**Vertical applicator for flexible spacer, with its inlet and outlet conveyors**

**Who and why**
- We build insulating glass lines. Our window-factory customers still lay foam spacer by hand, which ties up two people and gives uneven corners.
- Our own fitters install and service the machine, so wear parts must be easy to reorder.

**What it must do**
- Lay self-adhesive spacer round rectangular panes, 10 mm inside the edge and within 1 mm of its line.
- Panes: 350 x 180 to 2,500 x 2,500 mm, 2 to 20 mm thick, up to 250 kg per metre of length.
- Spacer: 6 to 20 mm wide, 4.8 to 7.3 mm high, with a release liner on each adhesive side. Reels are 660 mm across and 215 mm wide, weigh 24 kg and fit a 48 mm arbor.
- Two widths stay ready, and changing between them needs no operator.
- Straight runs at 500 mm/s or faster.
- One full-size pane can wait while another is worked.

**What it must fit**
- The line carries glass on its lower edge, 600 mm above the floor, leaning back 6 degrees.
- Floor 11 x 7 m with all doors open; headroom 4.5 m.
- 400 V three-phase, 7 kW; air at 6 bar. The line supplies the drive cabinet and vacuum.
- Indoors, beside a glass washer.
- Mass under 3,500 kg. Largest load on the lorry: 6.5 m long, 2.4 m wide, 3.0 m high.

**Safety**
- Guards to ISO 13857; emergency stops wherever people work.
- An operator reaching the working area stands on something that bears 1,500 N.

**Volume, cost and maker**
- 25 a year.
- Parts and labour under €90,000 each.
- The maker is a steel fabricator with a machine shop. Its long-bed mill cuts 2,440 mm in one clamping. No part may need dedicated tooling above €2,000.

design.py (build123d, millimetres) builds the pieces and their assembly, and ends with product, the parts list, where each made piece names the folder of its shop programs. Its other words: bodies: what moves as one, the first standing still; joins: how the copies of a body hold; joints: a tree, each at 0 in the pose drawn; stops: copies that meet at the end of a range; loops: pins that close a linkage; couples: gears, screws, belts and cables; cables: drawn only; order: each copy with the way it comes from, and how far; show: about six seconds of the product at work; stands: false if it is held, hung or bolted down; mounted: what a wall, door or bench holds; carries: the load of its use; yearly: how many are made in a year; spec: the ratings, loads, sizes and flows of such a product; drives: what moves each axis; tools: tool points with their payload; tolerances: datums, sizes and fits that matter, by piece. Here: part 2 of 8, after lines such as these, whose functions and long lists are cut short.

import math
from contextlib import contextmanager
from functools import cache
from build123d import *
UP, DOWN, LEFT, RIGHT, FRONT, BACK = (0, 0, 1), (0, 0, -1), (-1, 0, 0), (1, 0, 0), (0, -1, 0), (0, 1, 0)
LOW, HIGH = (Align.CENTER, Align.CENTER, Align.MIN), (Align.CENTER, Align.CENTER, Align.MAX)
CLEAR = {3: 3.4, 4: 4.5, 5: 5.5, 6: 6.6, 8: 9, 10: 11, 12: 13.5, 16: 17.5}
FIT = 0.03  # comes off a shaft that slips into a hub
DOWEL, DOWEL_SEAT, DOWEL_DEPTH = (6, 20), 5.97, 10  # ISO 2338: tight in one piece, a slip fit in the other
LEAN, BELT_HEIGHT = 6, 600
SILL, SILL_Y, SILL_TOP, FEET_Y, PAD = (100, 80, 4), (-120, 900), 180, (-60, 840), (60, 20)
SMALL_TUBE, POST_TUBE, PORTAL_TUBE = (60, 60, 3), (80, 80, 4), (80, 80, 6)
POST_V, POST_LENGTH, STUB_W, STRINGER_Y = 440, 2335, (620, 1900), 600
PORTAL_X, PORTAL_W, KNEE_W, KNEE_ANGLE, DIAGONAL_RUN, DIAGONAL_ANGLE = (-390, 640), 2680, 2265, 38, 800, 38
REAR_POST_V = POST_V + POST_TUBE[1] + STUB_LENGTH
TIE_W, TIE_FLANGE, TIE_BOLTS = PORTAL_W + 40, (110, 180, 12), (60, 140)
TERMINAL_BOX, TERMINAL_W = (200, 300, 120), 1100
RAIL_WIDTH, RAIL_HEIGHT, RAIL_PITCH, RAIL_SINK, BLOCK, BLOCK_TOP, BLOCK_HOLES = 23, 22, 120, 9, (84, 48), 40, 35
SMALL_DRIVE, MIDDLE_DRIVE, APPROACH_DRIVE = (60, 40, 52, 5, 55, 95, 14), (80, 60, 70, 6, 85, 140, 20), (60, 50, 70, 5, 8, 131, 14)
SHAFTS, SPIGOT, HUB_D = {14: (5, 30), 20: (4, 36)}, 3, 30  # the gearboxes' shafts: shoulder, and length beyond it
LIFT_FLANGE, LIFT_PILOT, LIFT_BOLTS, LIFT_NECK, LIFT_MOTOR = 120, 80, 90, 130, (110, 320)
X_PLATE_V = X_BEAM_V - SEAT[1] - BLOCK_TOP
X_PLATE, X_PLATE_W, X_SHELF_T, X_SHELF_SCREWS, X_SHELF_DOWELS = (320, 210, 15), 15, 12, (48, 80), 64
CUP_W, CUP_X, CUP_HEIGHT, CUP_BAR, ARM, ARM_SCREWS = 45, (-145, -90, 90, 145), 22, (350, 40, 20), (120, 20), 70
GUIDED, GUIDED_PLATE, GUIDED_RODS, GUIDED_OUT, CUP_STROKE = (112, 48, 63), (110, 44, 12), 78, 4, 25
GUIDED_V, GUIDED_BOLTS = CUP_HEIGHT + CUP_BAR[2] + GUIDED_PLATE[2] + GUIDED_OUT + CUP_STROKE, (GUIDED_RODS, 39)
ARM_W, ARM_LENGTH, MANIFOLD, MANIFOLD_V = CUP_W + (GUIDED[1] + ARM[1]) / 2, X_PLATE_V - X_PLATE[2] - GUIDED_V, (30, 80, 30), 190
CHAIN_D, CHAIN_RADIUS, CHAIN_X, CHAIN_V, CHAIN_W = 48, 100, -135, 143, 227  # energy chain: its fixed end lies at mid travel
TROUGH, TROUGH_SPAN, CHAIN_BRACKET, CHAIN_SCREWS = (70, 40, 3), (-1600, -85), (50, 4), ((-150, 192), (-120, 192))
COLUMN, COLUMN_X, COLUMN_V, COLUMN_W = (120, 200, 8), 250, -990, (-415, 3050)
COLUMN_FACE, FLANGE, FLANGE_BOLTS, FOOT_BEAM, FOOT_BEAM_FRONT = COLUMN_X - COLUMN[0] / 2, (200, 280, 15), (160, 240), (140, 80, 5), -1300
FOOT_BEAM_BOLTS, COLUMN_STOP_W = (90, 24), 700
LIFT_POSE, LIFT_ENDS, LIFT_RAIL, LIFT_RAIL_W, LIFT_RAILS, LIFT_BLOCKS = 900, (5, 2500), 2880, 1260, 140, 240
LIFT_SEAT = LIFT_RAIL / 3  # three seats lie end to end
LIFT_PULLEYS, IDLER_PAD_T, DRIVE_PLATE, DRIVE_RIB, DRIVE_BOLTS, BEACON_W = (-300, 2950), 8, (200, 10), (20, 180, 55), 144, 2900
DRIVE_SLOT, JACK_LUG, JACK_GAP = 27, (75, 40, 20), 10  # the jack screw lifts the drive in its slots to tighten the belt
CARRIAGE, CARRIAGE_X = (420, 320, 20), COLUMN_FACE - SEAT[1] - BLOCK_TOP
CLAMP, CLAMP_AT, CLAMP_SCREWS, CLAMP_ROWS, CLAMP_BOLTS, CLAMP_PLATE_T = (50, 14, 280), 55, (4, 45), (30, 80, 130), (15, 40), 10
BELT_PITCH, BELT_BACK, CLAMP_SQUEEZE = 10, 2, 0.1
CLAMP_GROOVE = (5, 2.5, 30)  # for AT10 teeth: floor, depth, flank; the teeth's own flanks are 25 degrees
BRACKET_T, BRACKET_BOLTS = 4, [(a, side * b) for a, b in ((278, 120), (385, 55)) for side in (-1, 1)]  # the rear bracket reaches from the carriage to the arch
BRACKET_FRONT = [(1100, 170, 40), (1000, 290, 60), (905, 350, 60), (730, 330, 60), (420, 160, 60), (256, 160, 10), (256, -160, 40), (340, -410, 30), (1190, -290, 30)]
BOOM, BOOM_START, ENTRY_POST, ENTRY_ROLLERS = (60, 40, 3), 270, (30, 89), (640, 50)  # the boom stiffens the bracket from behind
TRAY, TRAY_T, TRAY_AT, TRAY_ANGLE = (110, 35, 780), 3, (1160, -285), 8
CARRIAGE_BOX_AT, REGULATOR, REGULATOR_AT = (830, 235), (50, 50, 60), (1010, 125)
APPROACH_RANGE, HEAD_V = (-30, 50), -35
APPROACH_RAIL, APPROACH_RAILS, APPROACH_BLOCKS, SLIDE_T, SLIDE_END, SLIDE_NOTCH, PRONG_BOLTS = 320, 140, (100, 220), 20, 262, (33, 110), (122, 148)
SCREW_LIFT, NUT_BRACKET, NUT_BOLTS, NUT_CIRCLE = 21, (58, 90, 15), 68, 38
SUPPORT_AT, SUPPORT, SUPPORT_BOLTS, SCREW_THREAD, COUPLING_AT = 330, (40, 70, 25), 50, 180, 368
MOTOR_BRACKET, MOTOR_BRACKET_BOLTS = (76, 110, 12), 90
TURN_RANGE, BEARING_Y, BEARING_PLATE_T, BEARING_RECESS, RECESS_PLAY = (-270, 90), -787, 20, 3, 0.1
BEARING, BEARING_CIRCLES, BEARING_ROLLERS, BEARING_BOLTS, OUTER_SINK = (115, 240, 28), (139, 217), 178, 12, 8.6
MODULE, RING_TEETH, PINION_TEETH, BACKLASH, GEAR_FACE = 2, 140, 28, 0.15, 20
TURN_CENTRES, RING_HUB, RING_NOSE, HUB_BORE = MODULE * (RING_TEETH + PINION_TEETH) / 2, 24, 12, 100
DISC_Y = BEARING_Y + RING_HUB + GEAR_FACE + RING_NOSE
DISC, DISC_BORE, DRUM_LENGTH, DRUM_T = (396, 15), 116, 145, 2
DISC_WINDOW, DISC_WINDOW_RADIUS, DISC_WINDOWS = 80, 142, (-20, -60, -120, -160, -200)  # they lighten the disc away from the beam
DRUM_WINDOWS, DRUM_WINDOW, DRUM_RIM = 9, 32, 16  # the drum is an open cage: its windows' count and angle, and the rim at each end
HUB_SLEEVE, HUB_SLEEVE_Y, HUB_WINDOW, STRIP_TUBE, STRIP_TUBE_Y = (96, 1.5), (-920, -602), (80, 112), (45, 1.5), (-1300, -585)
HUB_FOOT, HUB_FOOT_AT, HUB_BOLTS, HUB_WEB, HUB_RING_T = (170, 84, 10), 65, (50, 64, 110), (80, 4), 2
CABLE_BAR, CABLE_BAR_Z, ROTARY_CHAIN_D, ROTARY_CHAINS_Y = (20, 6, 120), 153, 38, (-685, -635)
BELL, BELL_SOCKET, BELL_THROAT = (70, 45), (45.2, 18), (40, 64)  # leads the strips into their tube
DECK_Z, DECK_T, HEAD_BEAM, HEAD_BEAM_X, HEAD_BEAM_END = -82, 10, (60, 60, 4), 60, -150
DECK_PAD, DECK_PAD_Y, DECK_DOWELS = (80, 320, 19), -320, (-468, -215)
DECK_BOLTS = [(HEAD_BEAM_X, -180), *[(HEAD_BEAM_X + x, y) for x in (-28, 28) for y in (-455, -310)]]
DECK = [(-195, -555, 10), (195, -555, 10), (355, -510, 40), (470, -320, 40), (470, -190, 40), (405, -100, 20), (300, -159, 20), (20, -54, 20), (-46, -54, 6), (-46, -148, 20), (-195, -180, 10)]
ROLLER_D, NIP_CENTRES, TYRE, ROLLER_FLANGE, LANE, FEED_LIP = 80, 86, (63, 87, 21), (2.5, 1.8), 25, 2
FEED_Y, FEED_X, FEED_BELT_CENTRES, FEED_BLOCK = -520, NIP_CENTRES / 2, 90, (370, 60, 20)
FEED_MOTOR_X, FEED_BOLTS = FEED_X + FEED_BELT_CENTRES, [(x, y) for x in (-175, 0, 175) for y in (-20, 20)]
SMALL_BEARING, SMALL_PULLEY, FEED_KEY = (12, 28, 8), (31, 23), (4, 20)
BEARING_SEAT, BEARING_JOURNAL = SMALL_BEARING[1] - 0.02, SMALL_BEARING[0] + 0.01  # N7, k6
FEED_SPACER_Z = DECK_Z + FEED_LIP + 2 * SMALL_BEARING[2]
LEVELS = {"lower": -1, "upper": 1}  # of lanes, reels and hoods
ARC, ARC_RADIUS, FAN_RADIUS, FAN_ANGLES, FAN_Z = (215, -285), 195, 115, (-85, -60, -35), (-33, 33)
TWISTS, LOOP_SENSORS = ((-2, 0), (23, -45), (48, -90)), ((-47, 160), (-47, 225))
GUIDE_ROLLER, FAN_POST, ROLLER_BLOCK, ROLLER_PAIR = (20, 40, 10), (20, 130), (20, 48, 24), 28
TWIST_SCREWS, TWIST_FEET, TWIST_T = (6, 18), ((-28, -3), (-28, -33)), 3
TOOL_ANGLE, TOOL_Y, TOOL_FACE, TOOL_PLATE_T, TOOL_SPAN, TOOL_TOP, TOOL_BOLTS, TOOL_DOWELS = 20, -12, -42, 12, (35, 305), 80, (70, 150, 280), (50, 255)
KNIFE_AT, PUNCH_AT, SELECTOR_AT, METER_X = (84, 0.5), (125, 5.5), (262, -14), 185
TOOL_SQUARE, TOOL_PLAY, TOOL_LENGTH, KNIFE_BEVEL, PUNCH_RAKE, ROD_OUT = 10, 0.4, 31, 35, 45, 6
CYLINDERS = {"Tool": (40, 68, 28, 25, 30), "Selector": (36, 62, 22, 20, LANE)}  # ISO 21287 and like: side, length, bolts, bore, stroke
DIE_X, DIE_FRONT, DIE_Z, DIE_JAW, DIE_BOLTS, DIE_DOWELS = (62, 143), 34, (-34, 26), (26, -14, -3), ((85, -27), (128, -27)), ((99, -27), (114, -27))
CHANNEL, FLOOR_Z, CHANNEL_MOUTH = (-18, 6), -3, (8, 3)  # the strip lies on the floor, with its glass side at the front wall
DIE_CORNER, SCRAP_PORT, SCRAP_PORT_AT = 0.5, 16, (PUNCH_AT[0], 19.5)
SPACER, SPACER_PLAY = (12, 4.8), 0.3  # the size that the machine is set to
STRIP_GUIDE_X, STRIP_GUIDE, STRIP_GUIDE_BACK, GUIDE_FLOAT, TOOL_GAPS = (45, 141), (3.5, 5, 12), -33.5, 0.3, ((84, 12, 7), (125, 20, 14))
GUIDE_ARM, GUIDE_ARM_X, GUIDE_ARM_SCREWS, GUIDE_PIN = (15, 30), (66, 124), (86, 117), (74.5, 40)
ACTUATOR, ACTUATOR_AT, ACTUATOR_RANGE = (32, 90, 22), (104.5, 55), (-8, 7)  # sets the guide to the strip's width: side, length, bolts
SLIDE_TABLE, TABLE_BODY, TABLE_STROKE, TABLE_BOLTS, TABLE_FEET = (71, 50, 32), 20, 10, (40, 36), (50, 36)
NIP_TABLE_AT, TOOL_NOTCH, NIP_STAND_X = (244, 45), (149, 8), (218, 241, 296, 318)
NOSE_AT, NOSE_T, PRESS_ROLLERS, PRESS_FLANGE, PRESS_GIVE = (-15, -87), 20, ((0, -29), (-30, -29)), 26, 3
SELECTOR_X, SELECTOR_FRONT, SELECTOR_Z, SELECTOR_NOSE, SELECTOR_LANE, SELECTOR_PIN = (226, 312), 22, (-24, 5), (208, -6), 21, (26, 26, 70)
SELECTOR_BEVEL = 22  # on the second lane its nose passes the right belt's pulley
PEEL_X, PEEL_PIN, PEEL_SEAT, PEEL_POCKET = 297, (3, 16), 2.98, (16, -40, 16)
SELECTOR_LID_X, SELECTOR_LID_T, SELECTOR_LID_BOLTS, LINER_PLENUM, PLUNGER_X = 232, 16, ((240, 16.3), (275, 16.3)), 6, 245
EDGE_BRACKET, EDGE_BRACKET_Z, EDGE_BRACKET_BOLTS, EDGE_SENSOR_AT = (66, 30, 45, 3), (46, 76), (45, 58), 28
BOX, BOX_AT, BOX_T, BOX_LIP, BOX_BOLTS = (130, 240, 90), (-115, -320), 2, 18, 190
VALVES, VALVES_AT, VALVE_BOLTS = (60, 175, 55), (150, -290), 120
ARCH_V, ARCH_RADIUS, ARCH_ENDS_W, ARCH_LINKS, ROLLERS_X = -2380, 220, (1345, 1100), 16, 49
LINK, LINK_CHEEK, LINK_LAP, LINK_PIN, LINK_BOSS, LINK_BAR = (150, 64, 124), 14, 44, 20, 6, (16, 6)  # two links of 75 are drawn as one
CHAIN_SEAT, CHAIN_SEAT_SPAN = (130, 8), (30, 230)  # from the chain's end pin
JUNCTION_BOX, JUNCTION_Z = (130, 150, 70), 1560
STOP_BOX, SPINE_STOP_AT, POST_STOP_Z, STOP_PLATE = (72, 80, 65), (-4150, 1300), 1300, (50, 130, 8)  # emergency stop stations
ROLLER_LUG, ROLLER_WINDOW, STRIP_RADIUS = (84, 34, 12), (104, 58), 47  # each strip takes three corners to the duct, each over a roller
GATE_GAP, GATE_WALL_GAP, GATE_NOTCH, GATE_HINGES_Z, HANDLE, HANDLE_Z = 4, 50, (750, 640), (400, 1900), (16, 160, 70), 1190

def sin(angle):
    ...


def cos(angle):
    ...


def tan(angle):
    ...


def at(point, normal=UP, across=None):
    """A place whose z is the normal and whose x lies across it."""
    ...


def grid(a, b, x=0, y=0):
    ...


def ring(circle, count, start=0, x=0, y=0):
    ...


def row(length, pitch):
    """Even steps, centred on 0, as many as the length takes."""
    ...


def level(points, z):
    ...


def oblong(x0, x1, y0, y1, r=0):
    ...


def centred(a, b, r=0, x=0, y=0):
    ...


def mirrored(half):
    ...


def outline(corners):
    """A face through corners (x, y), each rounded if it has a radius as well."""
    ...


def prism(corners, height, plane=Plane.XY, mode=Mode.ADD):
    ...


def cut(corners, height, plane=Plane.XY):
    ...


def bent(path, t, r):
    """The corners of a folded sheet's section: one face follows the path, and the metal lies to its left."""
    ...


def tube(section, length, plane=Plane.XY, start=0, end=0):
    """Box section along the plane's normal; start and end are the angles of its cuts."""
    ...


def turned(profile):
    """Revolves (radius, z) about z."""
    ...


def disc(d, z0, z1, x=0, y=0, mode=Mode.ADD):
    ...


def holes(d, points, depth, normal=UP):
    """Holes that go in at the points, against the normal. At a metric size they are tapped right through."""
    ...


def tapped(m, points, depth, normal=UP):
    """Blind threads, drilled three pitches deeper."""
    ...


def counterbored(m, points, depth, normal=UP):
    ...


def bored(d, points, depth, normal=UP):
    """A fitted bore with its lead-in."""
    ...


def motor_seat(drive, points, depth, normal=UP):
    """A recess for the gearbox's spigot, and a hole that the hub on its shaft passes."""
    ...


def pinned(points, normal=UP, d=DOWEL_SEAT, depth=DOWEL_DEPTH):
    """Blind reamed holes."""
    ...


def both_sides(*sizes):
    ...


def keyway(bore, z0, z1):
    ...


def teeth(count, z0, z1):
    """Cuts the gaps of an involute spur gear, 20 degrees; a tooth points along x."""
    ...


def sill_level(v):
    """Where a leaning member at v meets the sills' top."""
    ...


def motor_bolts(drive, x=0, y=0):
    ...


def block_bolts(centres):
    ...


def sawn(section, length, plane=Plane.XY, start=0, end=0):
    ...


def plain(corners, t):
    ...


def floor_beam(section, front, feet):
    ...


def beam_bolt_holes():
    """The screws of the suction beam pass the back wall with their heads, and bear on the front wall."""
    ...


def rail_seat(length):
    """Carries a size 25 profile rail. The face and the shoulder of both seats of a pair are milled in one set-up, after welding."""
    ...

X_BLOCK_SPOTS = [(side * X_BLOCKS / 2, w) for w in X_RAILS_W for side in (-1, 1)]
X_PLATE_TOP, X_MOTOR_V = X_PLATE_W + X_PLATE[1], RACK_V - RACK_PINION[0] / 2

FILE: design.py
def make_suction_carriage():
    length, _, t = X_PLATE
    with BuildPart() as plate:
        prism(oblong(-length / 2, length / 2, X_PLATE_W, X_PLATE_TOP, 6), t)
        counterbored(6, level(block_bolts(X_BLOCK_SPOTS), t), t)
        holes(CLEAR[8], [(side * ARM_SCREWS / 2, ARM_W, t) for side in (-1, 1)], t)
        holes(6, level(CHAIN_SCREWS, t), t)
        tapped(6, [(x, X_PLATE_TOP, t / 2) for x in both_sides(*X_SHELF_SCREWS)], 15, BACK)
        pinned([(x, X_PLATE_TOP, t / 2) for x in both_sides(X_SHELF_DOWELS)], BACK)
    return plate.part


X_SHELF_SPOTS, X_SHELF_PINS = ([(x, X_PLATE_V - X_PLATE[2] / 2 - X_MOTOR_V) for x in both_sides(*xs)] for xs in (X_SHELF_SCREWS, [X_SHELF_DOWELS]))


def make_motor_shelf():
    """The pinion's mesh is set on the four screws; then the two dowels that take the drive's force are reamed in."""
    with BuildPart() as shelf:
        prism(oblong(-90, 90, -52, 45, 6), X_SHELF_T)
        motor_seat(MIDDLE_DRIVE, [(0, 0, X_SHELF_T)], X_SHELF_T)
        holes(CLEAR[6], level(motor_bolts(MIDDLE_DRIVE) + X_SHELF_SPOTS, X_SHELF_T), X_SHELF_T)
        holes(DOWEL[0], level(X_SHELF_PINS, X_SHELF_T), X_SHELF_T)
    return shelf.part


def lug_screws(box):
    """The two screws of a bought box with a lug at each end."""
    return [(0, side * (box[1] / 2 + 10)) for side in (-1, 1)]


GUIDED_SPOTS = grid(*GUIDED_BOLTS, 0, -GUIDED[2] / 2)
ARM_SPOTS = [(x, ARM[1] / 2, ARM_LENGTH + z) for x, z in GUIDED_SPOTS]


def make_suction_arm():
    with BuildPart() as arm:
        Box(*ARM, ARM_LENGTH, align=LOW)
        tapped(8, [(side * ARM_SCREWS / 2, 0, 0) for side in (-1, 1)], 20, DOWN)
        holes(CLEAR[8], ARM_SPOTS, ARM[1], BACK)
        holes(6, [(x, ARM[1] / 2, ARM_LENGTH + GUIDED_V - MANIFOLD_V) for _, x in lug_screws(MANIFOLD)], ARM[1], BACK)
    return arm.part


TROUGH_PATH = mirrored([(-TROUGH[0] / 2, z) for z in (TROUGH[1], 0)])
CHAIN_TOP = CHAIN_W + 2 * CHAIN_RADIUS
CHAIN_BRACKET_PATH = [(CHAIN_SCREWS[0][1] - 12, 0), (CHAIN_TOP - CHAIN_D / 2, 0), (CHAIN_TOP - CHAIN_D / 2, X_PLATE_V - X_PLATE[2] - CHAIN_V + CHAIN_D / 2)]


def make_chain_trough():
    with BuildPart() as trough:
        prism(bent(TROUGH_PATH, TROUGH[2], TROUGH[2]), TROUGH_SPAN[1] - TROUGH_SPAN[0], Plane.YZ)
    return trough.part


def make_chain_bracket():
    width, t = CHAIN_BRACKET
    with BuildPart() as bracket:
        prism(bent(CHAIN_BRACKET_PATH, t, t), width, Plane.YZ.offset(CHAIN_X - width / 2))
        holes(CLEAR[6], level(CHAIN_SCREWS, t), t)
    return bracket.part


def make_cup_bar():
    """Each M10 x 1 port has a cup in front and a hose elbow behind."""
    length, height, t = CUP_BAR
    with BuildPart() as bar:
        prism(centred(length, height, 5), t)
        holes(10, [(x, 0, t) for x in CUP_X], t)
        counterbored(8, [(side * ARM_SCREWS / 2, 0, t) for side in (-1, 1)], t)
    return bar.part


# ---------------------------------------------------------------- Rear frame, tie and column

def make_portal_post():
    foot = sill_level(POST_V)
    with BuildPart() as post:
        tube(PORTAL_TUBE, POST_LENGTH, start=LEAN)
        beam_bolt_holes()
        holes(6, [(-POST_TUBE[0] / 2, 0, TERMINAL_W + w - foot) for _, w in lug_screws(TERMINAL_BOX)], PORTAL_TUBE[2], LEFT)
    return post.part


def post_top(v):
    return sill_level(v) + POST_LENGTH


def make_portal_riser():
    return sawn(PORTAL_TUBE, PORTAL_W - post_top(POST_V) - 2 * TIE_FLANGE[2])


def make_portal_beam():
    return sawn(POST_TUBE, PORTAL_X[1] - PORTAL_X[0] + POST_TUBE[0] + 20, Plane.YZ)


def make_rear_riser():
    return sawn(POST_TUBE, KNEE_W - post_top(REAR_POST_V) - 2 * TIE_FLANGE[2], end=KNEE_ANGLE / 2)


def make_portal_knee():
    return sawn(POST_TUBE, (REAR_POST_V - POST_V - POST_TUBE[1] / 2) / sin(KNEE_ANGLE), start=-KNEE_ANGLE / 2, end=90 - KNEE_ANGLE)


def make_portal_diagonal():
    return sawn(SMALL_TUBE, DIAGONAL_RUN / cos(DIAGONAL_ANGLE), start=-DIAGONAL_ANGLE, end=90 - DIAGONAL_ANGLE)


COLUMN_BACK = COLUMN_V + COLUMN[1] / 2


def make_tie():
    return sawn(POST_TUBE, POST_V - POST_TUBE[1] / 2 - COLUMN_BACK - TIE_FLANGE[2])


def make_tie_flange():
    with BuildPart() as flange:
        prism(centred(*TIE_FLANGE[:2], 8), TIE_FLANGE[2])
        holes(CLEAR[8], level(grid(*TIE_BOLTS), TIE_FLANGE[2]), TIE_FLANGE[2])
    return flange.part


def make_tie_gusset():
    left, right, back, front = PORTAL_X[0] - 25, PORTAL_X[1] + 25, POST_V + 25, POST_V - 45
    return plain([(left, back), (left, front), (COLUMN_X - 45, 230, 200), (COLUMN_X - 45, -400), (COLUMN_X + 45, -400), (right, front), (right, back)], 6)


COLUMN_FEET_Y = (FOOT_BEAM_FRONT + 60, FEET_Y[1])


def make_foot_beam():
    with BuildPart() as beam:
        add(floor_beam(FOOT_BEAM, FOOT_BEAM_FRONT, COLUMN_FEET_Y))
        holes(8, level(grid(*FOOT_BEAM_BOLTS, 0, STRINGER_Y), FOOT_BEAM[1] / 2), FOOT_BEAM[2])
    return beam.part


def make_column_stub():
    return sawn(COLUMN, COLUMN_W[0] - 2 * FLANGE[2] - sill_level(COLUMN_V), start=LEAN)


def column_flange(hole):
    with BuildPart() as flange:
        prism(centred(*FLANGE[:2], 12), FLANGE[2])
        holes(hole, level(grid(*FLANGE_BOLTS), FLANGE[2]), FLANGE[2])
        holes(60, [(0, 0, FLANGE[2])], FLANGE[2])
    return flange.part


def make_stub_flange():
    return column_flange(12)


def make_column_flange():
    return column_flange(CLEAR[12])


def make_column():
    """Its z is the wall's w."""
    side, deep, wall = COLUMN
    with BuildPart() as column:
        tube(COLUMN, COLUMN_W[1] - COLUMN_W[0], Plane.XY.offset(COLUMN_W[0]))
        holes(12, [(-side / 2, 0, LIFT_PULLEYS[0])], wall, LEFT)
        holes(8, [(x, deep / 2, w) for x, w in grid(*TIE_BOLTS, 0, TIE_W)], wall, BACK)
        holes(8, [(0, -deep / 2, BEACON_W)], wall, FRONT)
        holes(6, [(side / 2, 0, COLUMN_STOP_W + w) for _, w in lug_screws(STOP_BOX)], wall, RIGHT)
    return column.part


def make_column_cap():
    return plain(centred(COLUMN[0] - 4, COLUMN[1] - 4, 14), 6)


def make_lifting_lug():
    with BuildPart() as lug:
        prism([(40, 0), (40, 40, 10), (-60, 90, 30), (-290, 90, 30), (-290, 20, 30), (-80, 20), (-50, 0)], 12)
        holes(34, [(-250, 55, 12)], 12)
    return lug.part


def make_lift_rail_seat():
    return rail_seat(LIFT_SEAT)


def make_idler_pad():
    with BuildPart() as pad:
        prism(centred(PAD[0], PAD[0], 6), IDLER_PAD_T)
        holes(12, [(0, 0, IDLER_PAD_T)], IDLER_PAD_T)
    return pad.part


def make_drive_plate():
    side, t = DRIVE_PLATE
    with BuildPart() as plate:
        prism(centred(side, side, 25), t)
        holes(LIFT_PILOT + 0.3, [(0, 0, t)], t)
        holes(CLEAR[8], level(grid(LIFT_BOLTS, LIFT_BOLTS), t), t)
        with BuildSketch(), Locations(*grid(DRIVE_BOLTS, DRIVE_BOLTS)):
            SlotOverall(DRIVE_SLOT, CLEAR[10], rotation=90)
        extrude(amount=t, mode=Mode.SUBTRACT)
    return plate.part


JACK_AT = DRIVE_RIB[2] + DRIVE_PLATE[1] / 2


def make_jack_lug():
    length, width, t = JACK_LUG
    with BuildPart() as lug:
        prism([(0, -width / 2), (length, -width / 2, 10), (length, width / 2, 10), (0, width / 2)], t)
        holes(10, [(JACK_AT, 0, t)], t)
    return lug.part


def sleeve(d, bore, length, edge=0.5):
    return [(bore / 2, 0), (d / 2 - edge, 0), (d / 2, edge), (d / 2, length - edge), (d / 2 - edge, length), (bore / 2, length)]


def make_drive_rib():
    with BuildPart() as rib:
        Box(*DRIVE_RIB, align=LOW)
        tapped(10, [(0, side * DRIVE_BOLTS / 2, DRIVE_RIB[2]) for side in (-1, 1)], 20)
    return rib.part


# ---------------------------------------------------------------- Y carriage and Z slide

LIFT_BLOCK_SPOTS = grid(LIFT_RAILS, LIFT_BLOCKS, COLUMN[1] / 2)
APPROACH_BLOCK_SPOTS = [(a, side * APPROACH_RAILS / 2) for side in (-1, 1) for a in APPROACH_BLOCKS]
CLAMP_SPOTS = [(CLAMP_AT + CLAMP[1] / 2, b) for b in both_sides(*CLAMP_BOLTS)]
RAIL_BRAKE_AT = ((COLUMN[1] + LIFT_RAILS) / 2, 0)
SUPPORT_SPOTS = [(SUPPORT_AT + SUPPORT[2] / 2, side * SUPPORT_BOLTS / 2) for side in (-1, 1)]
SLIDE_FRONT = COLUMN_BACK - HEAD_V - BEARING_Y + BEARING_RECESS
HUB_SPOTS = grid(*HUB_BOLTS)


def make_lift_carriage():
    length, height, t = CARRIAGE
    with BuildPart() as plate:
        prism([(0, -height / 2, 6), (length - 130, -height / 2, 20), (length, -70, 10), (length, 70, 10), (length - 130, height / 2, 20), (0, height / 2, 6)], t)
        counterbored(6, level(block_bolts(LIFT_BLOCK_SPOTS + [RAIL_BRAKE_AT]) + CLAMP_SPOTS, t), t)
        counterbored(6, level(SUPPORT_SPOTS, 0), t, DOWN)
        holes(6, [(APPROACH_RAIL / 2 + a, side * APPROACH_RAILS / 2, t) for a in row(APPROACH_RAIL, RAIL_PITCH) for side in (-1, 1)], t)
        holes(8, level(BRACKET_BOLTS, t), t)
        tapped(6, [(length, side * MOTOR_BRACKET_BOLTS / 2, t / 2) for side in (-1, 1)], 15, RIGHT)
    return plate.part


CLAMP_GRID = [(x, y) for x in CLAMP_SCREWS for y in both_sides(*CLAMP_ROWS)]
CLAMP_SLOT, CLAMP_DEPTH = (7.8, 40.2), BELT_BACK - CLAMP_SQUEEZE


def make_belt_clamp():
    """The backs of the belt's two ends lie in the slot, which keeps their teeth in the plate's grooves."""
    reach, t, length = CLAMP
    with BuildPart() as clamp:
        prism(oblong(0, reach, -length / 2, length / 2), t)
        cut(oblong(*CLAMP_SLOT, -length / 2, length / 2), CLAMP_DEPTH, Plane.XY.offset(t - CLAMP_DEPTH))
        holes(4, level(CLAMP_GRID, t), t)
        tapped(6, [(0, y, t / 2) for _, y in CLAMP_SPOTS], 13, LEFT)
    return clamp.part


def make_clamp_plate():
    """Each end of the AT10 belt lies in it with 14 teeth, which bear 3300 N. Its z points at the belt."""
    (floor, deep, flank), t = CLAMP_GROOVE, CLAMP_PLATE_T
    with BuildPart() as plate:
        prism(oblong(0, CLAMP[0], -CLAMP[2] / 2, CLAMP[2] / 2), t)
        for y in row(CLAMP[2], BELT_PITCH):
            cut([(y + dy, z) for dy, z in mirrored([(floor / 2, t - deep), (floor / 2 + deep * tan(flank), t)])], CLAMP[0], Plane.YZ)
        holes(CLEAR[4], level(CLAMP_GRID, t), t)
    return plate.part


ARCH_END = (COLUMN_BACK - ARCH_V - ARCH_RADIUS, ARCH_ENDS_W[1] - LIFT_POSE)  # the chain's last pin
BRACKET_END = ARCH_END[0] - LINK[1] / 2 - CHAIN_SEAT[1]
# The strips come down the chain, turn under the corner roller, and pass between two more before the bell mouth.
ENTRY_SPOTS = [(ARCH_END[0] - 2 * STRIP_RADIUS, STRIP_RADIUS), *[(ENTRY_ROLLERS[0], b) for b in both_sides(ENTRY_ROLLERS[1])]]
CARRIAGE_BOX, REGULATOR_PLACE = Pos(*CARRIAGE_BOX_AT, 0), at((*REGULATOR_AT, 0), UP, BACK)
TRAY_PATH = [(0, 0), (TRAY[0], 0), TRAY[:2]]


def fitting_screws():
    return plan(CARRIAGE_BOX, lug_screws(JUNCTION_BOX)) + plan(REGULATOR_PLACE, lug_screws(REGULATOR))


def make_rear_bracket():
    t = BRACKET_T
    with BuildPart() as bracket:
        prism([*[(BRACKET_END, ARCH_END[1] - s) for s in CHAIN_SEAT_SPAN[::-1]], *BRACKET_FRONT], t)
        for m, spots in ((8, BRACKET_BOLTS), (10, ENTRY_SPOTS), (6, fitting_screws())):
            holes(CLEAR[m], level(spots, t), t)
    return bracket.part


def make_boom():
    return sawn(BOOM, BRACKET_END - BOOM_START, Plane.YZ)


def make_cable_tray():
    """The leads lie in it, and are tied through its holes."""
    with BuildPart() as tray:
        prism(bent(TRAY_PATH, TRAY_T, TRAY_T), TRAY[2])
        holes(6.5, [(x, 0, TRAY[2] / 2 + z) for z in row(TRAY[2], 200) for x in (12, TRAY[0] - 22)], TRAY_T, FRONT)
    return tray.part


def bent_bar(*corners, d=HANDLE[0]):
    """Round bar, bent in the plane (x, z); it starts along z."""
    with BuildPart() as bar:
        with BuildLine(Plane.XZ):
            FilletPolyline(*corners, radius=HANDLE_BEND)
        with BuildSketch(), Locations(corners[0]):
            Circle(d / 2)
        sweep()
    return bar.part


ENTRY_POST_PROFILE = sleeve(ENTRY_POST[0], 0, ENTRY_POST[1])


def roller_post(profile):
    with BuildPart() as post:
        turned(profile)
        tapped(10, [(0, 0, 0)], 20, DOWN)
        tapped(10, [(0, 0, profile[-1][1])], 20)
    return post.part


def make_entry_post():
    return roller_post(ENTRY_POST_PROFILE)


def make_approach_slide():
    half, (notch, throat) = CARRIAGE[1] / 2, SLIDE_NOTCH
    side = [(SLIDE_END, 105, 10), (40, half, 20), (SLIDE_FRONT, half), (SLIDE_FRONT, throat), (SLIDE_FRONT + notch, throat, 10)]
    with BuildPart() as slide:
        prism(side + [(a, -b, *r) for a, b, *r in side[::-1]], SLIDE_T)
        counterbored(6, level(block_bolts(APPROACH_BLOCK_SPOTS), SLIDE_T), SLIDE_T)
        holes(6, level(HUB_SPOTS, SLIDE_T), SLIDE_T)
        tapped(8, [(SLIDE_FRONT, side * b, SLIDE_T / 2) for b in PRONG_BOLTS for side in (-1, 1)], 22, LEFT)
        tapped(6, [(SLIDE_END, side * NUT_BOLTS / 2, SLIDE_T / 2) for side in (-1, 1)], 15, RIGHT)
    return slide.part


# The two brackets lie square to the ball screw, with their origin on it and x toward the carriage.
NUT_BRACKET_SPOTS = [(SCREW_LIFT - BLOCK_TOP - SLIDE_T / 2, side * NUT_BOLTS / 2) for side in (-1, 1)]
MOTOR_BRACKET_SPOTS = [(SCREW_LIFT + CARRIAGE[2] / 2, side * MOTOR_BRACKET_BOLTS / 2) for side in (-1, 1)]


def make_nut_bracket():
    width, height, t = NUT_BRACKET
    with BuildPart() as bracket:
        prism(oblong(SCREW_LIFT - 2 - width, SCREW_LIFT - 2, -height / 2, height / 2, 4), t)
        bored(BALL_NUT[0], [(0, 0, t)], t)
        holes(5, level(ring(NUT_CIRCLE, 4, 45), t), t)
        holes(CLEAR[6], level(NUT_BRACKET_SPOTS, t), t)
    return bracket.part


def make_motor_bracket():
    width, height, t = MOTOR_BRACKET
    with BuildPart() as bracket:
        prism(oblong(SCREW_LIFT + CARRIAGE[2] - width, SCREW_LIFT + CARRIAGE[2], -height / 2, height / 2, 4), t)
        bored(APPROACH_DRIVE[1], [(0, 0, t)], t)
        holes(5, level(motor_bolts(APPROACH_DRIVE), t), t)
        holes(CLEAR[6], level(MOTOR_BRACKET_SPOTS, t), t)
    return bracket.part


# ---------------------------------------------------------------- C: bearing plate, gears and drum

PRONG_SPOTS = [(CARRIAGE_X - CARRIAGE[2] - BLOCK_TOP - SLIDE_T / 2, side * b) for b in PRONG_BOLTS for side in (-1, 1)]


def make_bearing_plate():
    """Its z points away from the glass. The recess centres the bearing's outer ring, and the bore clears its inner ring."""
    t, half = BEARING_PLATE_T, CARRIAGE[1] / 2 + 2
    with BuildPart() as plate:
        prism([(130, -80, 20), (130, 80, 20), (85, half, 10), (-60, half, 40), (-215, 45, 20), (-215, -45, 20), (-60, -half, 40), (85, -half, 10)], t)
        holes(BEARING_ROLLERS + 12, [(0, 0, t)], t)
        bored(BEARING[1] + RECESS_PLAY, [(0, 0, t)], BEARING_RECESS)
        holes(8, level(ring(BEARING_CIRCLES[1], BEARING_BOLTS), t), t)
        motor_seat(MIDDLE_DRIVE, [(-TURN_CENTRES, 0, t)], t)
        counterbored(6, level(motor_bolts(MIDDLE_DRIVE, -TURN_CENTRES), 0), t, DOWN)
        counterbored(8, level(PRONG_SPOTS, 0), t, DOWN)
    return plate.part


def tip_radius(count):
    return MODULE * (count + 2) / 2


RING_TOP, RING_PILOT, DISC_PILOT = RING_HUB + GEAR_FACE, BEARING[0] / 2 - FIT, DISC_BORE / 2 - FIT
RING_GEAR_PROFILE = [(HUB_BORE / 2, -5), (RING_PILOT - 1, -5), (RING_PILOT, -4), (RING_PILOT, 0), (82, 0), (82, RING_HUB), (tip_radius(RING_TEETH), RING_HUB),
                     (tip_radius(RING_TEETH), RING_TOP), (90, RING_TOP), (90, RING_TOP + RING_NOSE),
                     *[(r, RING_TOP + RING_NOSE + z) for r, z in ((DISC_PILOT, 0), (DISC_PILOT, 4), (DISC_PILOT - 1, 5), (HUB_BORE / 2, 5))]]


def make_ring_gear():
    with BuildPart() as gear:
        turned(RING_GEAR_PROFILE)
        teeth(RING_TEETH, RING_HUB, RING_TOP)
        holes(CLEAR[8], level(ring(BEARING_CIRCLES[0], BEARING_BOLTS), RING_TOP + RING_NOSE), RING_TOP + RING_NOSE)
    return gear.part


PINION_HUB = RING_HUB + BEARING_RECESS - SHAFTS[20][0]
PINION_PROFILE = [(10, -PINION_HUB), (HUB_D / 2, -PINION_HUB), (HUB_D / 2, 0), *sleeve(2 * tip_radius(PINION_TEETH), 20, GEAR_FACE)[1:]]


def make_turn_pinion():
    with BuildPart() as pinion:
        turned(PINION_PROFILE)
        teeth(PINION_TEETH, 0, GEAR_FACE)
        keyway(MIDDLE_DRIVE[6], -PINION_HUB, GEAR_FACE)
    return pinion.part


DISC_WINDOW_SPOTS = [(DISC_WINDOW_RADIUS * cos(angle), DISC_WINDOW_RADIUS * sin(angle)) for angle in DISC_WINDOWS]


def make_head_disc():
    """Its bore and the deck's pad are milled after welding; that puts the laying point on the axis."""
    d, t = DISC
    with BuildPart() as plate:
        disc(d, 0, t)
        holes(DISC_BORE, [(0, 0, t)], t)
        holes(CLEAR[8], level(ring(BEARING_CIRCLES[0], BEARING_BOLTS), t), t)
        holes(DISC_WINDOW, level(DISC_WINDOW_SPOTS, t), t)
    return plate.part


def make_drum():
    with BuildPart() as drum:
        disc(DISC[0] + 2 * DRUM_T, 0, DRUM_LENGTH)
        holes(DISC[0], [(0, 0, DRUM_LENGTH)], DRUM_LENGTH)
        for k in range(DRUM_WINDOWS):
            middle = (k + 0.5) * 360 / DRUM_WINDOWS
            wedge = [(r * cos(middle + side * DRUM_WINDOW / 2), r * sin(middle + side * DRUM_WINDOW / 2)) for r, side in ((100, -1), (250, -1), (250, 1), (100, 1))]
            cut(wedge, DRUM_LENGTH - 2 * DRUM_RIM, Plane.XY.offset(DRUM_RIM))
    return drum.part


def make_head_beam():
    return sawn(HEAD_BEAM, HEAD_BEAM_END - DISC_Y - DISC[1], Plane.XZ.offset(-HEAD_BEAM_END))


def make_deck_pad():
    with BuildPart() as pad:
        Box(*DECK_PAD, align=HIGH)
        holes(6, [(x - HEAD_BEAM_X, y - DECK_PAD_Y, 0) for x, y in DECK_BOLTS], DECK_PAD[2])
        pinned([(0, y - DECK_PAD_Y, 0) for y in DECK_DOWELS])
    return pad.part


def make_cable_bar():
    """The rotary chains' outer ends are tied to it."""
    return plain(centred(*CABLE_BAR[:2]), CABLE_BAR[2])


def pipe(d, t, span):
    with BuildPart() as length:
        disc(d, 0, span[1] - span[0])
        holes(d - 2 * t, [(0, 0, span[1] - span[0])], span[1] - span[0])
    return length.part


def make_hub_sleeve():
    """Its z points at the glass, and its y down."""
    (angle, long), d = HUB_WINDOW, HUB_SLEEVE[0]
    with BuildPart() as sheet:
        add(pipe(*HUB_SLEEVE, HUB_SLEEVE_Y))
        cut([(0, 0), *[(side * d * tan(angle / 2), d) for side in (1, -1)]], -long, Plane.XY.offset(HUB_SLEEVE_Y[1] - HUB_SLEEVE_Y[0]))
    return sheet.part


def make_strip_tube():
    return pipe(*STRIP_TUBE, STRIP_TUBE_Y)


BELL_PROFILE = [(BELL_SOCKET[0] / 2, 0), *sleeve(BELL[0], 0, BELL[1], 1)[1:-1], (BELL_THROAT[1] / 2, BELL[1]), (BELL_THROAT[0] / 2, BELL_SOCKET[1] + 4),
                (BELL_THROAT[0] / 2, BELL_SOCKET[1]), (BELL_SOCKET[0] / 2, BELL_SOCKET[1])]


def make_bell_mouth():
    """Its throat is narrower than the tube, so that no strip touches the tube's edge."""
    return revolved(BELL_PROFILE)


def make_hub_ring():
    return make_ring(STRIP_TUBE[0] + 0.4, HUB_SLEEVE[0], HUB_RING_T)


def make_hub_web():
    return plain(oblong(0, HUB_WEB[0], STRIP_TUBE[0] / 2, HUB_SLEEVE[0] / 2), HUB_WEB[1])


def make_hub_foot():
    length, width, t = HUB_FOOT
    with BuildPart() as foot:
        prism(centred(length, width, 4, HUB_FOOT_AT), t)
        holes(CLEAR[6], level(HUB_SPOTS, t), t)
    return foot.part


# ---------------------------------------------------------------- Head: deck and first feed

TOOLS = Pos(0, TOOL_Y, 0) * Rot(0, 0, -TOOL_ANGLE)


def on_arc(angle, radius):
    """A place on the strip's arc, with x pointing outward."""
    return Pos(*ARC, 0) * Rot(0, 0, angle) * Pos(radius, 0, 0)


def twist_place(angle):
    return on_arc(angle, ARC_RADIUS) * Rot(0, 0, 90)


def plan(place, points):
    return [tuple((place * Pos(x, y, 0)).position)[:2] for x, y in points]

DECK_FEED = [(x, FEED_Y + y) for x, y in FEED_BOLTS]
STAND_Y = TOOL_FACE - TOOL_PLATE_T - SLIDE_TABLE[2]
STAND_FEET = (sum(NIP_STAND_X[:2]) / 2, sum(NIP_STAND_X[2:]) / 2)
DECK_TOOLS, DECK_PINS = (plan(TOOLS, [(s, TOOL_FACE - TOOL_PLATE_T / 2) for s in spots]) for spots in (TOOL_BOLTS, TOOL_DOWELS))
DECK_STAND = plan(TOOLS, [(s, STAND_Y - TOOL_PLATE_T / 2) for s in STAND_FEET])
DECK_NOSE = grid(*TABLE_FEET[::-1], NOSE_AT[0], NOSE_AT[1] - TABLE_STROKE / 2)
DECK_FAN = [plan(on_arc(angle, FAN_RADIUS), [(0, 0)])[0] for angle in FAN_ANGLES]
DECK_SENSORS = [plan(on_arc(*spot), [(0, 0)])[0] for spot in LOOP_SENSORS]
DECK_VALVES = [(VALVES_AT[0], VALVES_AT[1] + side * VALVE_BOLTS / 2) for side in (-1, 1)]
BOX_SPOTS = [(0, side * BOX_BOLTS / 2 - side * 15) for side in (-1, 1)]


def make_deck():
    t = DECK_T
    with BuildPart() as deck:
        prism(DECK, t)
        for side in (-1, 1):
            cut(centred(FEED_BELT_CENTRES + 44, 44, 15, side * (FEED_X + FEED_MOTOR_X) / 2, FEED_Y), t)
        cut(oblong(-45, 18, -460, -200, 15), t)
        cut(oblong(215, 340, -320, -215, 20), t)
        holes(CLEAR[6], level(DECK_FEED + DECK_TOOLS + DECK_STAND + DECK_VALVES + DECK_BOLTS, t), t)
        holes(DOWEL[0], level(DECK_PINS + [(HEAD_BEAM_X, y) for y in DECK_DOWELS], t), t)
        holes(CLEAR[5], level(DECK_NOSE, t), t)
        holes(CLEAR[8], level(DECK_FAN, t), t)
        holes(5, level([p for angle, _ in TWISTS for p in plan(twist_place(angle), TWIST_FEET)] + plan(Pos(*BOX_AT, 0), BOX_SPOTS), t), t)
        holes(12, level(DECK_SENSORS, t), t)
    return deck.part


def make_feed_block():
    """Seats for two pairs of 6001 bearings, and for both feed motors."""
    length, width, t = FEED_BLOCK
    shafts, motors = ([(side * x, 0, t) for side in (-1, 1)] for x in (FEED_X, FEED_MOTOR_X))
    with BuildPart() as block:
        prism(centred(length, width, 4), t)
        bored(BEARING_SEAT, shafts, t - FEED_LIP)
        holes(SMALL_BEARING[1] - 4, shafts, t)
        motor_seat(SMALL_DRIVE, motors, t)
        counterbored(5, level([p for x, *_ in motors for p in motor_bolts(SMALL_DRIVE, x)], 0), t, DOWN)
        holes(6, level(FEED_BOLTS, t), t)
    return block.part


# A feed shaft's z is the head's.
FEED_COLLAR, FEED_SEAT, FEED_TOP = (DECK_Z - 2, DECK_Z + FEED_LIP), (SMALL_BEARING[0] - FIT) / 2, LANE + 0.2
FEED_END = FEED_COLLAR[0] - SMALL_PULLEY[1]
FEED_SHAFT_PROFILE = [(0, FEED_END), (FEED_SEAT - 0.5, FEED_END), (FEED_SEAT, FEED_END + 0.5), (FEED_SEAT, FEED_COLLAR[0]), (8, FEED_COLLAR[0]), (8, FEED_COLLAR[1]),
                      (BEARING_JOURNAL / 2, FEED_COLLAR[1]), (BEARING_JOURNAL / 2, FEED_SPACER_Z), (FEED_SEAT, FEED_SPACER_Z + 1),
                      (FEED_SEAT, FEED_TOP - 0.5), (FEED_SEAT - 0.5, FEED_TOP), (0, FEED_TOP)]
KEY_SEAT, KEY_SEAT_WIDTH = SMALL_BEARING[0] / 2 - 2.5, FEED_KEY[0] - 0.02  # DIN 6885, P9


def feed_shaft(lane):
    with BuildPart() as shaft:
        turned(FEED_SHAFT_PROFILE)
        with BuildSketch(Plane.YZ.offset(KEY_SEAT)):
            with Locations((0, LEVELS[lane] * LANE / 2)):
                SlotOverall(FEED_KEY[1], KEY_SEAT_WIDTH, rotation=90)
        extrude(amount=FEED_SEAT, mode=Mode.SUBTRACT)
        tapped(5, [(0, 0, FEED_TOP)], 13)
    return shaft.part


def make_lower_feed_shaft():
    return feed_shaft("lower")


def make_upper_feed_shaft():
    return feed_shaft("upper")


FEED_SPACER_PROFILE, FEED_ROLLER_PROFILE = sleeve(17, 12.2, -LANE - FEED_SPACER_Z), sleeve(ROLLER_D + 2 * ROLLER_FLANGE[0], 12, LANE)
BACKING_ROLLER_PROFILE = sleeve(TYRE[0] + 2 * ROLLER_FLANGE[0], 12.2, LANE - 0.2)
FEED_GROOVE, TYRE_GROOVE = (ROLLER_D, ROLLER_FLANGE[1], LANE - ROLLER_FLANGE[1]), (TYRE[0], *[(LANE - 0.2 + z) / 2 for z in both_sides(TYRE[2])])


def groove(floor, z0, z1):
    revolve(Plane.XZ * outline(oblong(floor / 2, floor, z0, z1)), Axis.Z, mode=Mode.SUBTRACT)


def make_feed_spacer():
    with BuildPart() as spacer:
        turned(FEED_SPACER_PROFILE)
    return spacer.part


def make_feed_roller():
    """Its flanges keep the strip in its lane."""
    with BuildPart() as roller:
        turned(FEED_ROLLER_PROFILE)
        groove(*FEED_GROOVE)
        keyway(12, 0, LANE)
    return roller.part


def make_backing_roller():
    with BuildPart() as roller:
        turned(BACKING_ROLLER_PROFILE)
        groove(*TYRE_GROOVE)
    return roller.part


# ---------------------------------------------------------------- Head: strip guides

GUIDE_ROLLER_PROFILE = sleeve(GUIDE_ROLLER[0], GUIDE_ROLLER[2] + 0.2, GUIDE_ROLLER[1] - 0.4)


def make_guide_roller():
    with BuildPart() as roller:
        turned(GUIDE_ROLLER_PROFILE)
    return roller.part


def make_fan_post():
    side, height = FAN_POST
    with BuildPart() as post:
        Box(side, side, height, align=LOW)
        holes(8, [(side / 2, 0, z - DECK_Z) for z in FAN_Z], side, RIGHT)
        tapped(8, [(0, 0, 0)], 20, DOWN)
    return post.part


def make_roller_block():
    with BuildPart() as block:
        Box(*ROLLER_BLOCK, align=HIGH)
        holes(8, [(0, side * ROLLER_PAIR / 2, 0) for side in (-1, 1)], ROLLER_BLOCK[2])
        holes(5, [(ROLLER_BLOCK[0] / 2, 0, -z) for z in TWIST_SCREWS], ROLLER_BLOCK[0], RIGHT)
    return block.part


def twist_screws(twist):
    return [(-ROLLER_BLOCK[0] / 2 - TWIST_T, (GUIDE_ROLLER[1] / 2 + z) * sin(twist), -(GUIDE_ROLLER[1] / 2 + z) * cos(twist)) for z in TWIST_SCREWS]


TWIST_BRACKET = [(-38, DECK_Z), (-ROLLER_BLOCK[0] / 2, DECK_Z), (-ROLLER_BLOCK[0] / 2, 10)]


def make_twist_bracket():
    """One bracket holds its roller pair upright, slanted or flat; the strip runs along x."""
    face = -ROLLER_BLOCK[0] / 2
    with BuildPart() as bracket:
        prism(bent(TWIST_BRACKET, TWIST_T, TWIST_T), 60, Plane.XZ.offset(-12))
        cut([(13, 11), (13, -18), (-7, -18, 4), (-18, -7, 4), (-18, 11)], -TWIST_T, Plane.YZ.offset(face))
        holes(CLEAR[5], [p for _, twist in TWISTS for p in twist_screws(twist)], TWIST_T, LEFT)
        holes(CLEAR[5], level(TWIST_FEET, DECK_Z + TWIST_T), TWIST_T)
    return bracket.part


# ---------------------------------------------------------------- Head: liner peeling, metering, punch and knife

METER_SPOTS = [(METER_X, side * FEED_X) for side in (-1, 1)]
CYLINDER_SPOTS = {"knife": ("Tool", KNIFE_AT), "punch": ("Tool", PUNCH_AT), "selector": ("Selector", SELECTOR_AT)}
PIN_SPOT = (SELECTOR_AT[0] + SELECTOR_PIN[0], SELECTOR_AT[1])
GUIDE_PIN_SPOT, ACTUATOR_BOLTS = (GUIDE_PIN[0], ACTUATOR_AT[1]), grid(ACTUATOR[2], ACTUATOR[2], *ACTUATOR_AT)
EDGE_BRACKET_SPOTS = [(x, sum(EDGE_BRACKET_Z) / 2) for x in EDGE_BRACKET_BOLTS]


def cylinder_bolts(kind, point=(0, 0)):
    return grid(CYLINDERS[kind][2], CYLINDERS[kind][2], *point)


def make_tool_plate():
    """Its z points away from the glass."""
    t, (left, right), (notch, ledge) = TOOL_PLATE_T, TOOL_SPAN, TOOL_NOTCH
    with BuildPart() as plate:
        prism([(left, DECK_Z), (right, DECK_Z), (right, ledge, 4), (notch, ledge, 10), (notch, TOOL_TOP, 10), (left, TOOL_TOP, 10)], t)
        motor_seat(SMALL_DRIVE, level(METER_SPOTS[:1], t), t)
        holes(11, level([point for _, point in CYLINDER_SPOTS.values()] + [ACTUATOR_AT], t), t)
        holes(15, level([KNIFE_AT, PUNCH_AT], 0), t - ROD_OUT + 1, DOWN)
        counterbored(5, level(motor_bolts(SMALL_DRIVE, *METER_SPOTS[0]) + [p for spot in CYLINDER_SPOTS.values() for p in cylinder_bolts(*spot)], 0), t, DOWN)
        counterbored(5, level(ACTUATOR_BOLTS, 0), t, DOWN)
        holes(CLEAR[5], level(DIE_BOLTS, t), t)
        holes(DOWEL[0], level(DIE_DOWELS, t), t)
        holes(6.2, level([PIN_SPOT, GUIDE_PIN_SPOT], t), t)
        holes(5, level(EDGE_BRACKET_SPOTS, t), t)
        tapped(6, [(s, DECK_Z, t / 2) for s in TOOL_BOLTS], 14, FRONT)
        pinned([(s, DECK_Z, t / 2) for s in TOOL_DOWELS], FRONT)
    return plate.part


NIP_BOLTS, STAND_BOLTS = grid(*TABLE_BOLTS[::-1], *NIP_TABLE_AT), grid(*TABLE_FEET[::-1], NIP_TABLE_AT[0], NIP_TABLE_AT[1] + TABLE_STROKE / 2)


def make_metering_carrier():
    """It lifts the upper roller, so that the selector can lay the other strip's tip into the nip."""
    t = TOOL_PLATE_T
    with BuildPart() as carrier:
        prism(oblong(TOOL_NOTCH[0] + 3, NIP_TABLE_AT[0] + 28, TOOL_NOTCH[1] + 3, TOOL_TOP - 2, 8), t)
        motor_seat(SMALL_DRIVE, level(METER_SPOTS[1:], t), t)
        counterbored(5, level(motor_bolts(SMALL_DRIVE, *METER_SPOTS[1]) + NIP_BOLTS, 0), t, DOWN)
    return carrier.part


def make_nip_stand():
    """It bridges the selector's cylinder, and holds the carrier's slide table."""
    t, (a, b, c, d), arch, top = TOOL_PLATE_T, NIP_STAND_X, TOOL_NOTCH[1], TOOL_TOP + 8
    with BuildPart() as stand:
        prism([(a, DECK_Z), (b, DECK_Z), (b, arch, 9), (c, arch, 9), (c, DECK_Z), (d, DECK_Z), (d, arch + 20, 20), (c - 20, top, 10), (a, top, 6)], t)
        holes(CLEAR[5], level(STAND_BOLTS, t), t)
        tapped(6, [(s, DECK_Z, t / 2) for s in STAND_FEET], 14, FRONT)
    return stand.part


EDGE_BACK = TOOL_FACE - TOOL_PLATE_T
EDGE_BRACKET_PATH = [(EDGE_BRACKET[0], EDGE_BACK), (EDGE_BRACKET[1], EDGE_BACK), (EDGE_BRACKET[1] - EDGE_BRACKET[2] * cos(TOOL_ANGLE), EDGE_BACK - EDGE_BRACKET[2] * sin(TOOL_ANGLE))]
EDGE_SENSOR = Pos(*EDGE_BRACKET_PATH[1], sum(EDGE_BRACKET_Z) / 2) * Rot(0, 0, TOOL_ANGLE) * at((-EDGE_SENSOR_AT, -EDGE_BRACKET[3], 0), FRONT)


def make_edge_bracket():
    """It holds the edge sensor square to the glass, which mirrors the beam back."""
    t, (low, high) = EDGE_BRACKET[3], EDGE_BRACKET_Z
    with BuildPart() as bracket:
        prism(bent(EDGE_BRACKET_PATH, t, t), high - low, Plane.XY.offset(low))
        holes(CLEAR[5], [(x, EDGE_BACK, z) for x, z in EDGE_BRACKET_SPOTS], t, BACK)
        with Locations(EDGE_SENSOR):
            Cylinder(6, t, align=HIGH, mode=Mode.SUBTRACT)
    return bracket.part


METER_HUB, METER_TREAD, METER_WEB, METER_WELL = 31, (35, 63), 43, 21  # from the shaft's shoulder
METER_RIM = TYRE[0] - 0.1


def meter_profile(d):
    """A cup on a hub; the shaft's end screw lies in a well."""
    r, (back, front) = d / 2, METER_TREAD
    return [(7, 0), (HUB_D / 2, 0), (HUB_D / 2, back), (r - 1, back), (r, back + 1), (r, front - 1), (r - 1, front), (r - 5, front), (r - 5, METER_WEB),
            (METER_WELL / 2, METER_WEB), (METER_WELL / 2, METER_HUB), (7, METER_HUB)]


def metering_cup(d):
    with BuildPart() as roller:
        turned(meter_profile(d))
        keyway(14, 0, METER_HUB)
    return roller.part


def make_metering_roller():
    return metering_cup(ROLLER_D)


def make_metering_rim():
    """The upper roller; its tyre is bonded on."""
    return metering_cup(METER_RIM)


def tool_square(side, turn=0, x=0, y=0):
    return [(*p, DIE_CORNER) for p in ring(side / sin(45), 4, 45 + turn, x, y)]


DIE_KNEE = DIE_JAW[0] + (DIE_FRONT - DIE_JAW[2]) / tan(TOOL_ANGLE)
DIE = [(DIE_X[0] + 8, TOOL_FACE), (DIE_X[1], TOOL_FACE), (DIE_X[1], DIE_FRONT), (DIE_KNEE, DIE_FRONT), (DIE_JAW[0], DIE_JAW[2]), DIE_JAW[:2]]
DIE_MOUTH = [(DIE_X[1] + k * CHANNEL_MOUTH[0], y) for k, y in ((-2, -12), (2, -12), (2, CHANNEL[1] + 3 * CHANNEL_MOUTH[1]), (-2, CHANNEL[1] - CHANNEL_MOUTH[1]))]


def make_die():
    """The strip runs through the channel, and on over the jaw to the press rollers. The back wall guides punch and knife, and they cut against the front wall.
    The front slopes with the glass. The punch's hole ends in the port, into which the scrap hose is pushed."""
    (low, top), deep = DIE_Z, DIE_Z[1] - FLOOR_Z
    with BuildPart() as die:
        prism(DIE, top - low, Plane.XY.offset(low))
        cut(oblong(*CHANNEL, FLOOR_Z, top + 1, DIE_CORNER), DIE_X[1], Plane.YZ)
        for corners in (oblong(0, DIE_X[0], TOOL_FACE, DIE_FRONT), DIE_MOUTH):
            cut(corners, deep, Plane.XY.offset(FLOOR_Z))
        for spot, turn, end in ((KNIFE_AT, 0, DIE_FRONT), (PUNCH_AT, 45, SCRAP_PORT_AT[1])):
            cut(tool_square(TOOL_SQUARE + TOOL_PLAY, turn, *spot), end - TOOL_FACE, Plane.XZ.offset(-end))
        holes(SCRAP_PORT, level([SCRAP_PORT_AT], top), deep)
        tapped(5, [(x, TOOL_FACE, z) for x, z in DIE_BOLTS], 11, FRONT)
        pinned([(x, TOOL_FACE, z) for x, z in DIE_DOWELS], FRONT)
    return die.part


GUIDE_FACE, GUIDE_ROOF = CHANNEL[1] - SPACER[0] - SPACER_PLAY, FLOOR_Z + SPACER[1] + SPACER_PLAY
GUIDE_LEVELS = (FLOOR_Z + GUIDE_FLOAT, DIE_Z[1] + GUIDE_FLOAT, DIE_Z[1] + STRIP_GUIDE[2])  # its leg's foot, and its flange's two faces
GUIDE_ARM_SPOTS = [(x, STRIP_GUIDE_BACK + GUIDE_ARM[0] / 2) for x in GUIDE_ARM_SCREWS]
GUIDE_MOUTH = [(STRIP_GUIDE_X[1] + 8 * k, GUIDE_FACE + y) for k, y in ((-2, 2.5), (1, -5), (1, 12), (-2, 12))]


def make_strip_guide():
    """Its rebate keeps the strip against the die's front wall and down on its floor, however the head is turned.
    It floats over the die, and its actuator sets it for strip of 6 to 20. Higher strip has a guide of its own."""
    (leg, roof, _), (start, end), (foot, under, top) = STRIP_GUIDE, STRIP_GUIDE_X, GUIDE_LEVELS
    back, front = GUIDE_FACE - leg, GUIDE_FACE + roof
    section = [(STRIP_GUIDE_BACK, under), (back, under), (back, foot), (GUIDE_FACE, foot), (GUIDE_FACE, GUIDE_ROOF), (front, GUIDE_ROOF), (front, top), (STRIP_GUIDE_BACK, top)]
    with BuildPart() as guide:
        prism(section, end - start, Plane.YZ.offset(start))
        for x, wide, high in TOOL_GAPS:
            cut(oblong(x - wide / 2, x + wide / 2, back, front), high - FLOOR_Z, Plane.XY.offset(FLOOR_Z))
        cut(GUIDE_MOUTH, GUIDE_ROOF - FLOOR_Z, Plane.XY.offset(FLOOR_Z))
        holes(5, level(GUIDE_ARM_SPOTS, top), top - under)
    return guide.part


def make_guide_arm():
    """It joins the strip guide to the actuator's rod; a pin that slides in the tool plate keeps it level."""
    (thick, high), foot = GUIDE_ARM, GUIDE_LEVELS[2]
    with BuildPart() as arm:
        prism(oblong(*GUIDE_ARM_X, STRIP_GUIDE_BACK, STRIP_GUIDE_BACK + thick), high, Plane.XY.offset(foot))
        holes(CLEAR[5], level(GUIDE_ARM_SPOTS, foot + high), high)
        for d, (x, z) in ((6, ACTUATOR_AT), (DOWEL_SEAT, GUIDE_PIN_SPOT)):
            holes(d, [(x, STRIP_GUIDE_BACK, z)], thick, FRONT)
    return arm.part


def make_punch():
    """A square punch that stands on its edge and takes a right-angled wedge out of the strip. Its end is raked, so that the wedge's point is cut first."""
    half = TOOL_SQUARE / 2 / sin(45)
    with BuildPart() as punch:
        prism(ring(2 * half, 4), TOOL_LENGTH)
        split(bisect_by=Plane((-half, 0, TOOL_LENGTH), z_dir=(sin(PUNCH_RAKE), 0, cos(PUNCH_RAKE))), keep=Keep.BOTTOM)
        tapped(6, [(0, 0, 0)], 12, DOWN)
    return punch.part


def make_knife():
    half = TOOL_SQUARE / 2
    with BuildPart() as knife:
        prism([(-half, 0), (half, 0), (half, TOOL_LENGTH - TOOL_SQUARE / tan(KNIFE_BEVEL)), (-half, TOOL_LENGTH)], TOOL_SQUARE, Plane.XZ.offset(-half))
        tapped(6, [(0, 0, 0)], 15, DOWN)
    return knife.part


SELECTOR_Y = (TOOL_FACE + 0.5, SELECTOR_FRONT)
SELECTOR_PLAN = [*oblong(SELECTOR_NOSE[0], SELECTOR_X[1], *SELECTOR_Y)[:3], (SELECTOR_NOSE[0] + SELECTOR_BEVEL, SELECTOR_FRONT),
                 (SELECTOR_NOSE[0], SELECTOR_FRONT - SELECTOR_BEVEL * tan(TOOL_ANGLE))]
SELECTOR_LANES = [(-SELECTOR_LANE / 2 - k * LANE, SELECTOR_LANE / 2 - k * LANE) for k in (0, 1)]
PEEL_SPOTS, LINER_PORT_AT = [(PEEL_X, (0.5 - k) * LANE) for k in range(3)], (PEEL_X, -LANE / 2)
PEEL_CORNERS = oblong(PEEL_X - PEEL_POCKET[0] / 2, PEEL_X + PEEL_POCKET[0] / 2, *PEEL_POCKET[1:], 3.5)
PLUNGER_SPOTS = [(PLUNGER_X, -k * LANE) for k in (0, 1)]


def make_selector():
    """Two lanes lead the strips up to the metering nip. In the pocket the release liner of each side turns back round a pin, and is sucked away through the lid."""
    (low, top), (tip, under) = SELECTOR_Z, SELECTOR_NOSE
    with BuildPart() as selector:
        prism(SELECTOR_PLAN, top - low, Plane.XY.offset(low))
        cut(oblong(tip, SELECTOR_X[0], *SELECTOR_Y), under - low, Plane.XY.offset(low))
        for corners in (*[oblong(tip, SELECTOR_X[1], *lane) for lane in SELECTOR_LANES], PEEL_CORNERS):
            cut(corners, top - FLOOR_Z, Plane.XY.offset(FLOOR_Z))
        pinned(level(PEEL_SPOTS, FLOOR_Z), UP, PEEL_SEAT, PEEL_PIN[1] - top + FLOOR_Z + 0.5)
        tapped(5, level(SELECTOR_LID_BOLTS, top), 11)
        tapped(6, [(SELECTOR_AT[0], SELECTOR_Y[0], SELECTOR_AT[1])], 12, FRONT)
        pinned([(PIN_SPOT[0], SELECTOR_Y[0], PIN_SPOT[1])], FRONT, depth=SELECTOR_PIN[1])
    return selector.part


def make_selector_lid():
    """The liner hose is pushed into its port. A spring plunger over each lane keeps the waiting strip from creeping back."""
    t = SELECTOR_LID_T
    with BuildPart() as lid:
        prism(oblong(SELECTOR_LID_X, SELECTOR_X[1], *SELECTOR_Y, 2), t)
        cut(PEEL_CORNERS, LINER_PLENUM)
        holes(SCRAP_PORT, level([LINER_PORT_AT], t), t - LINER_PLENUM)
        holes(CLEAR[5], level(SELECTOR_LID_BOLTS, t), t)
        holes(8, level(PLUNGER_SPOTS, t), t)
    return lid.part


NOSE_Z, NOSE_BOLTS = DECK_Z + SLIDE_TABLE[2], grid(*TABLE_BOLTS[::-1], *NOSE_AT)
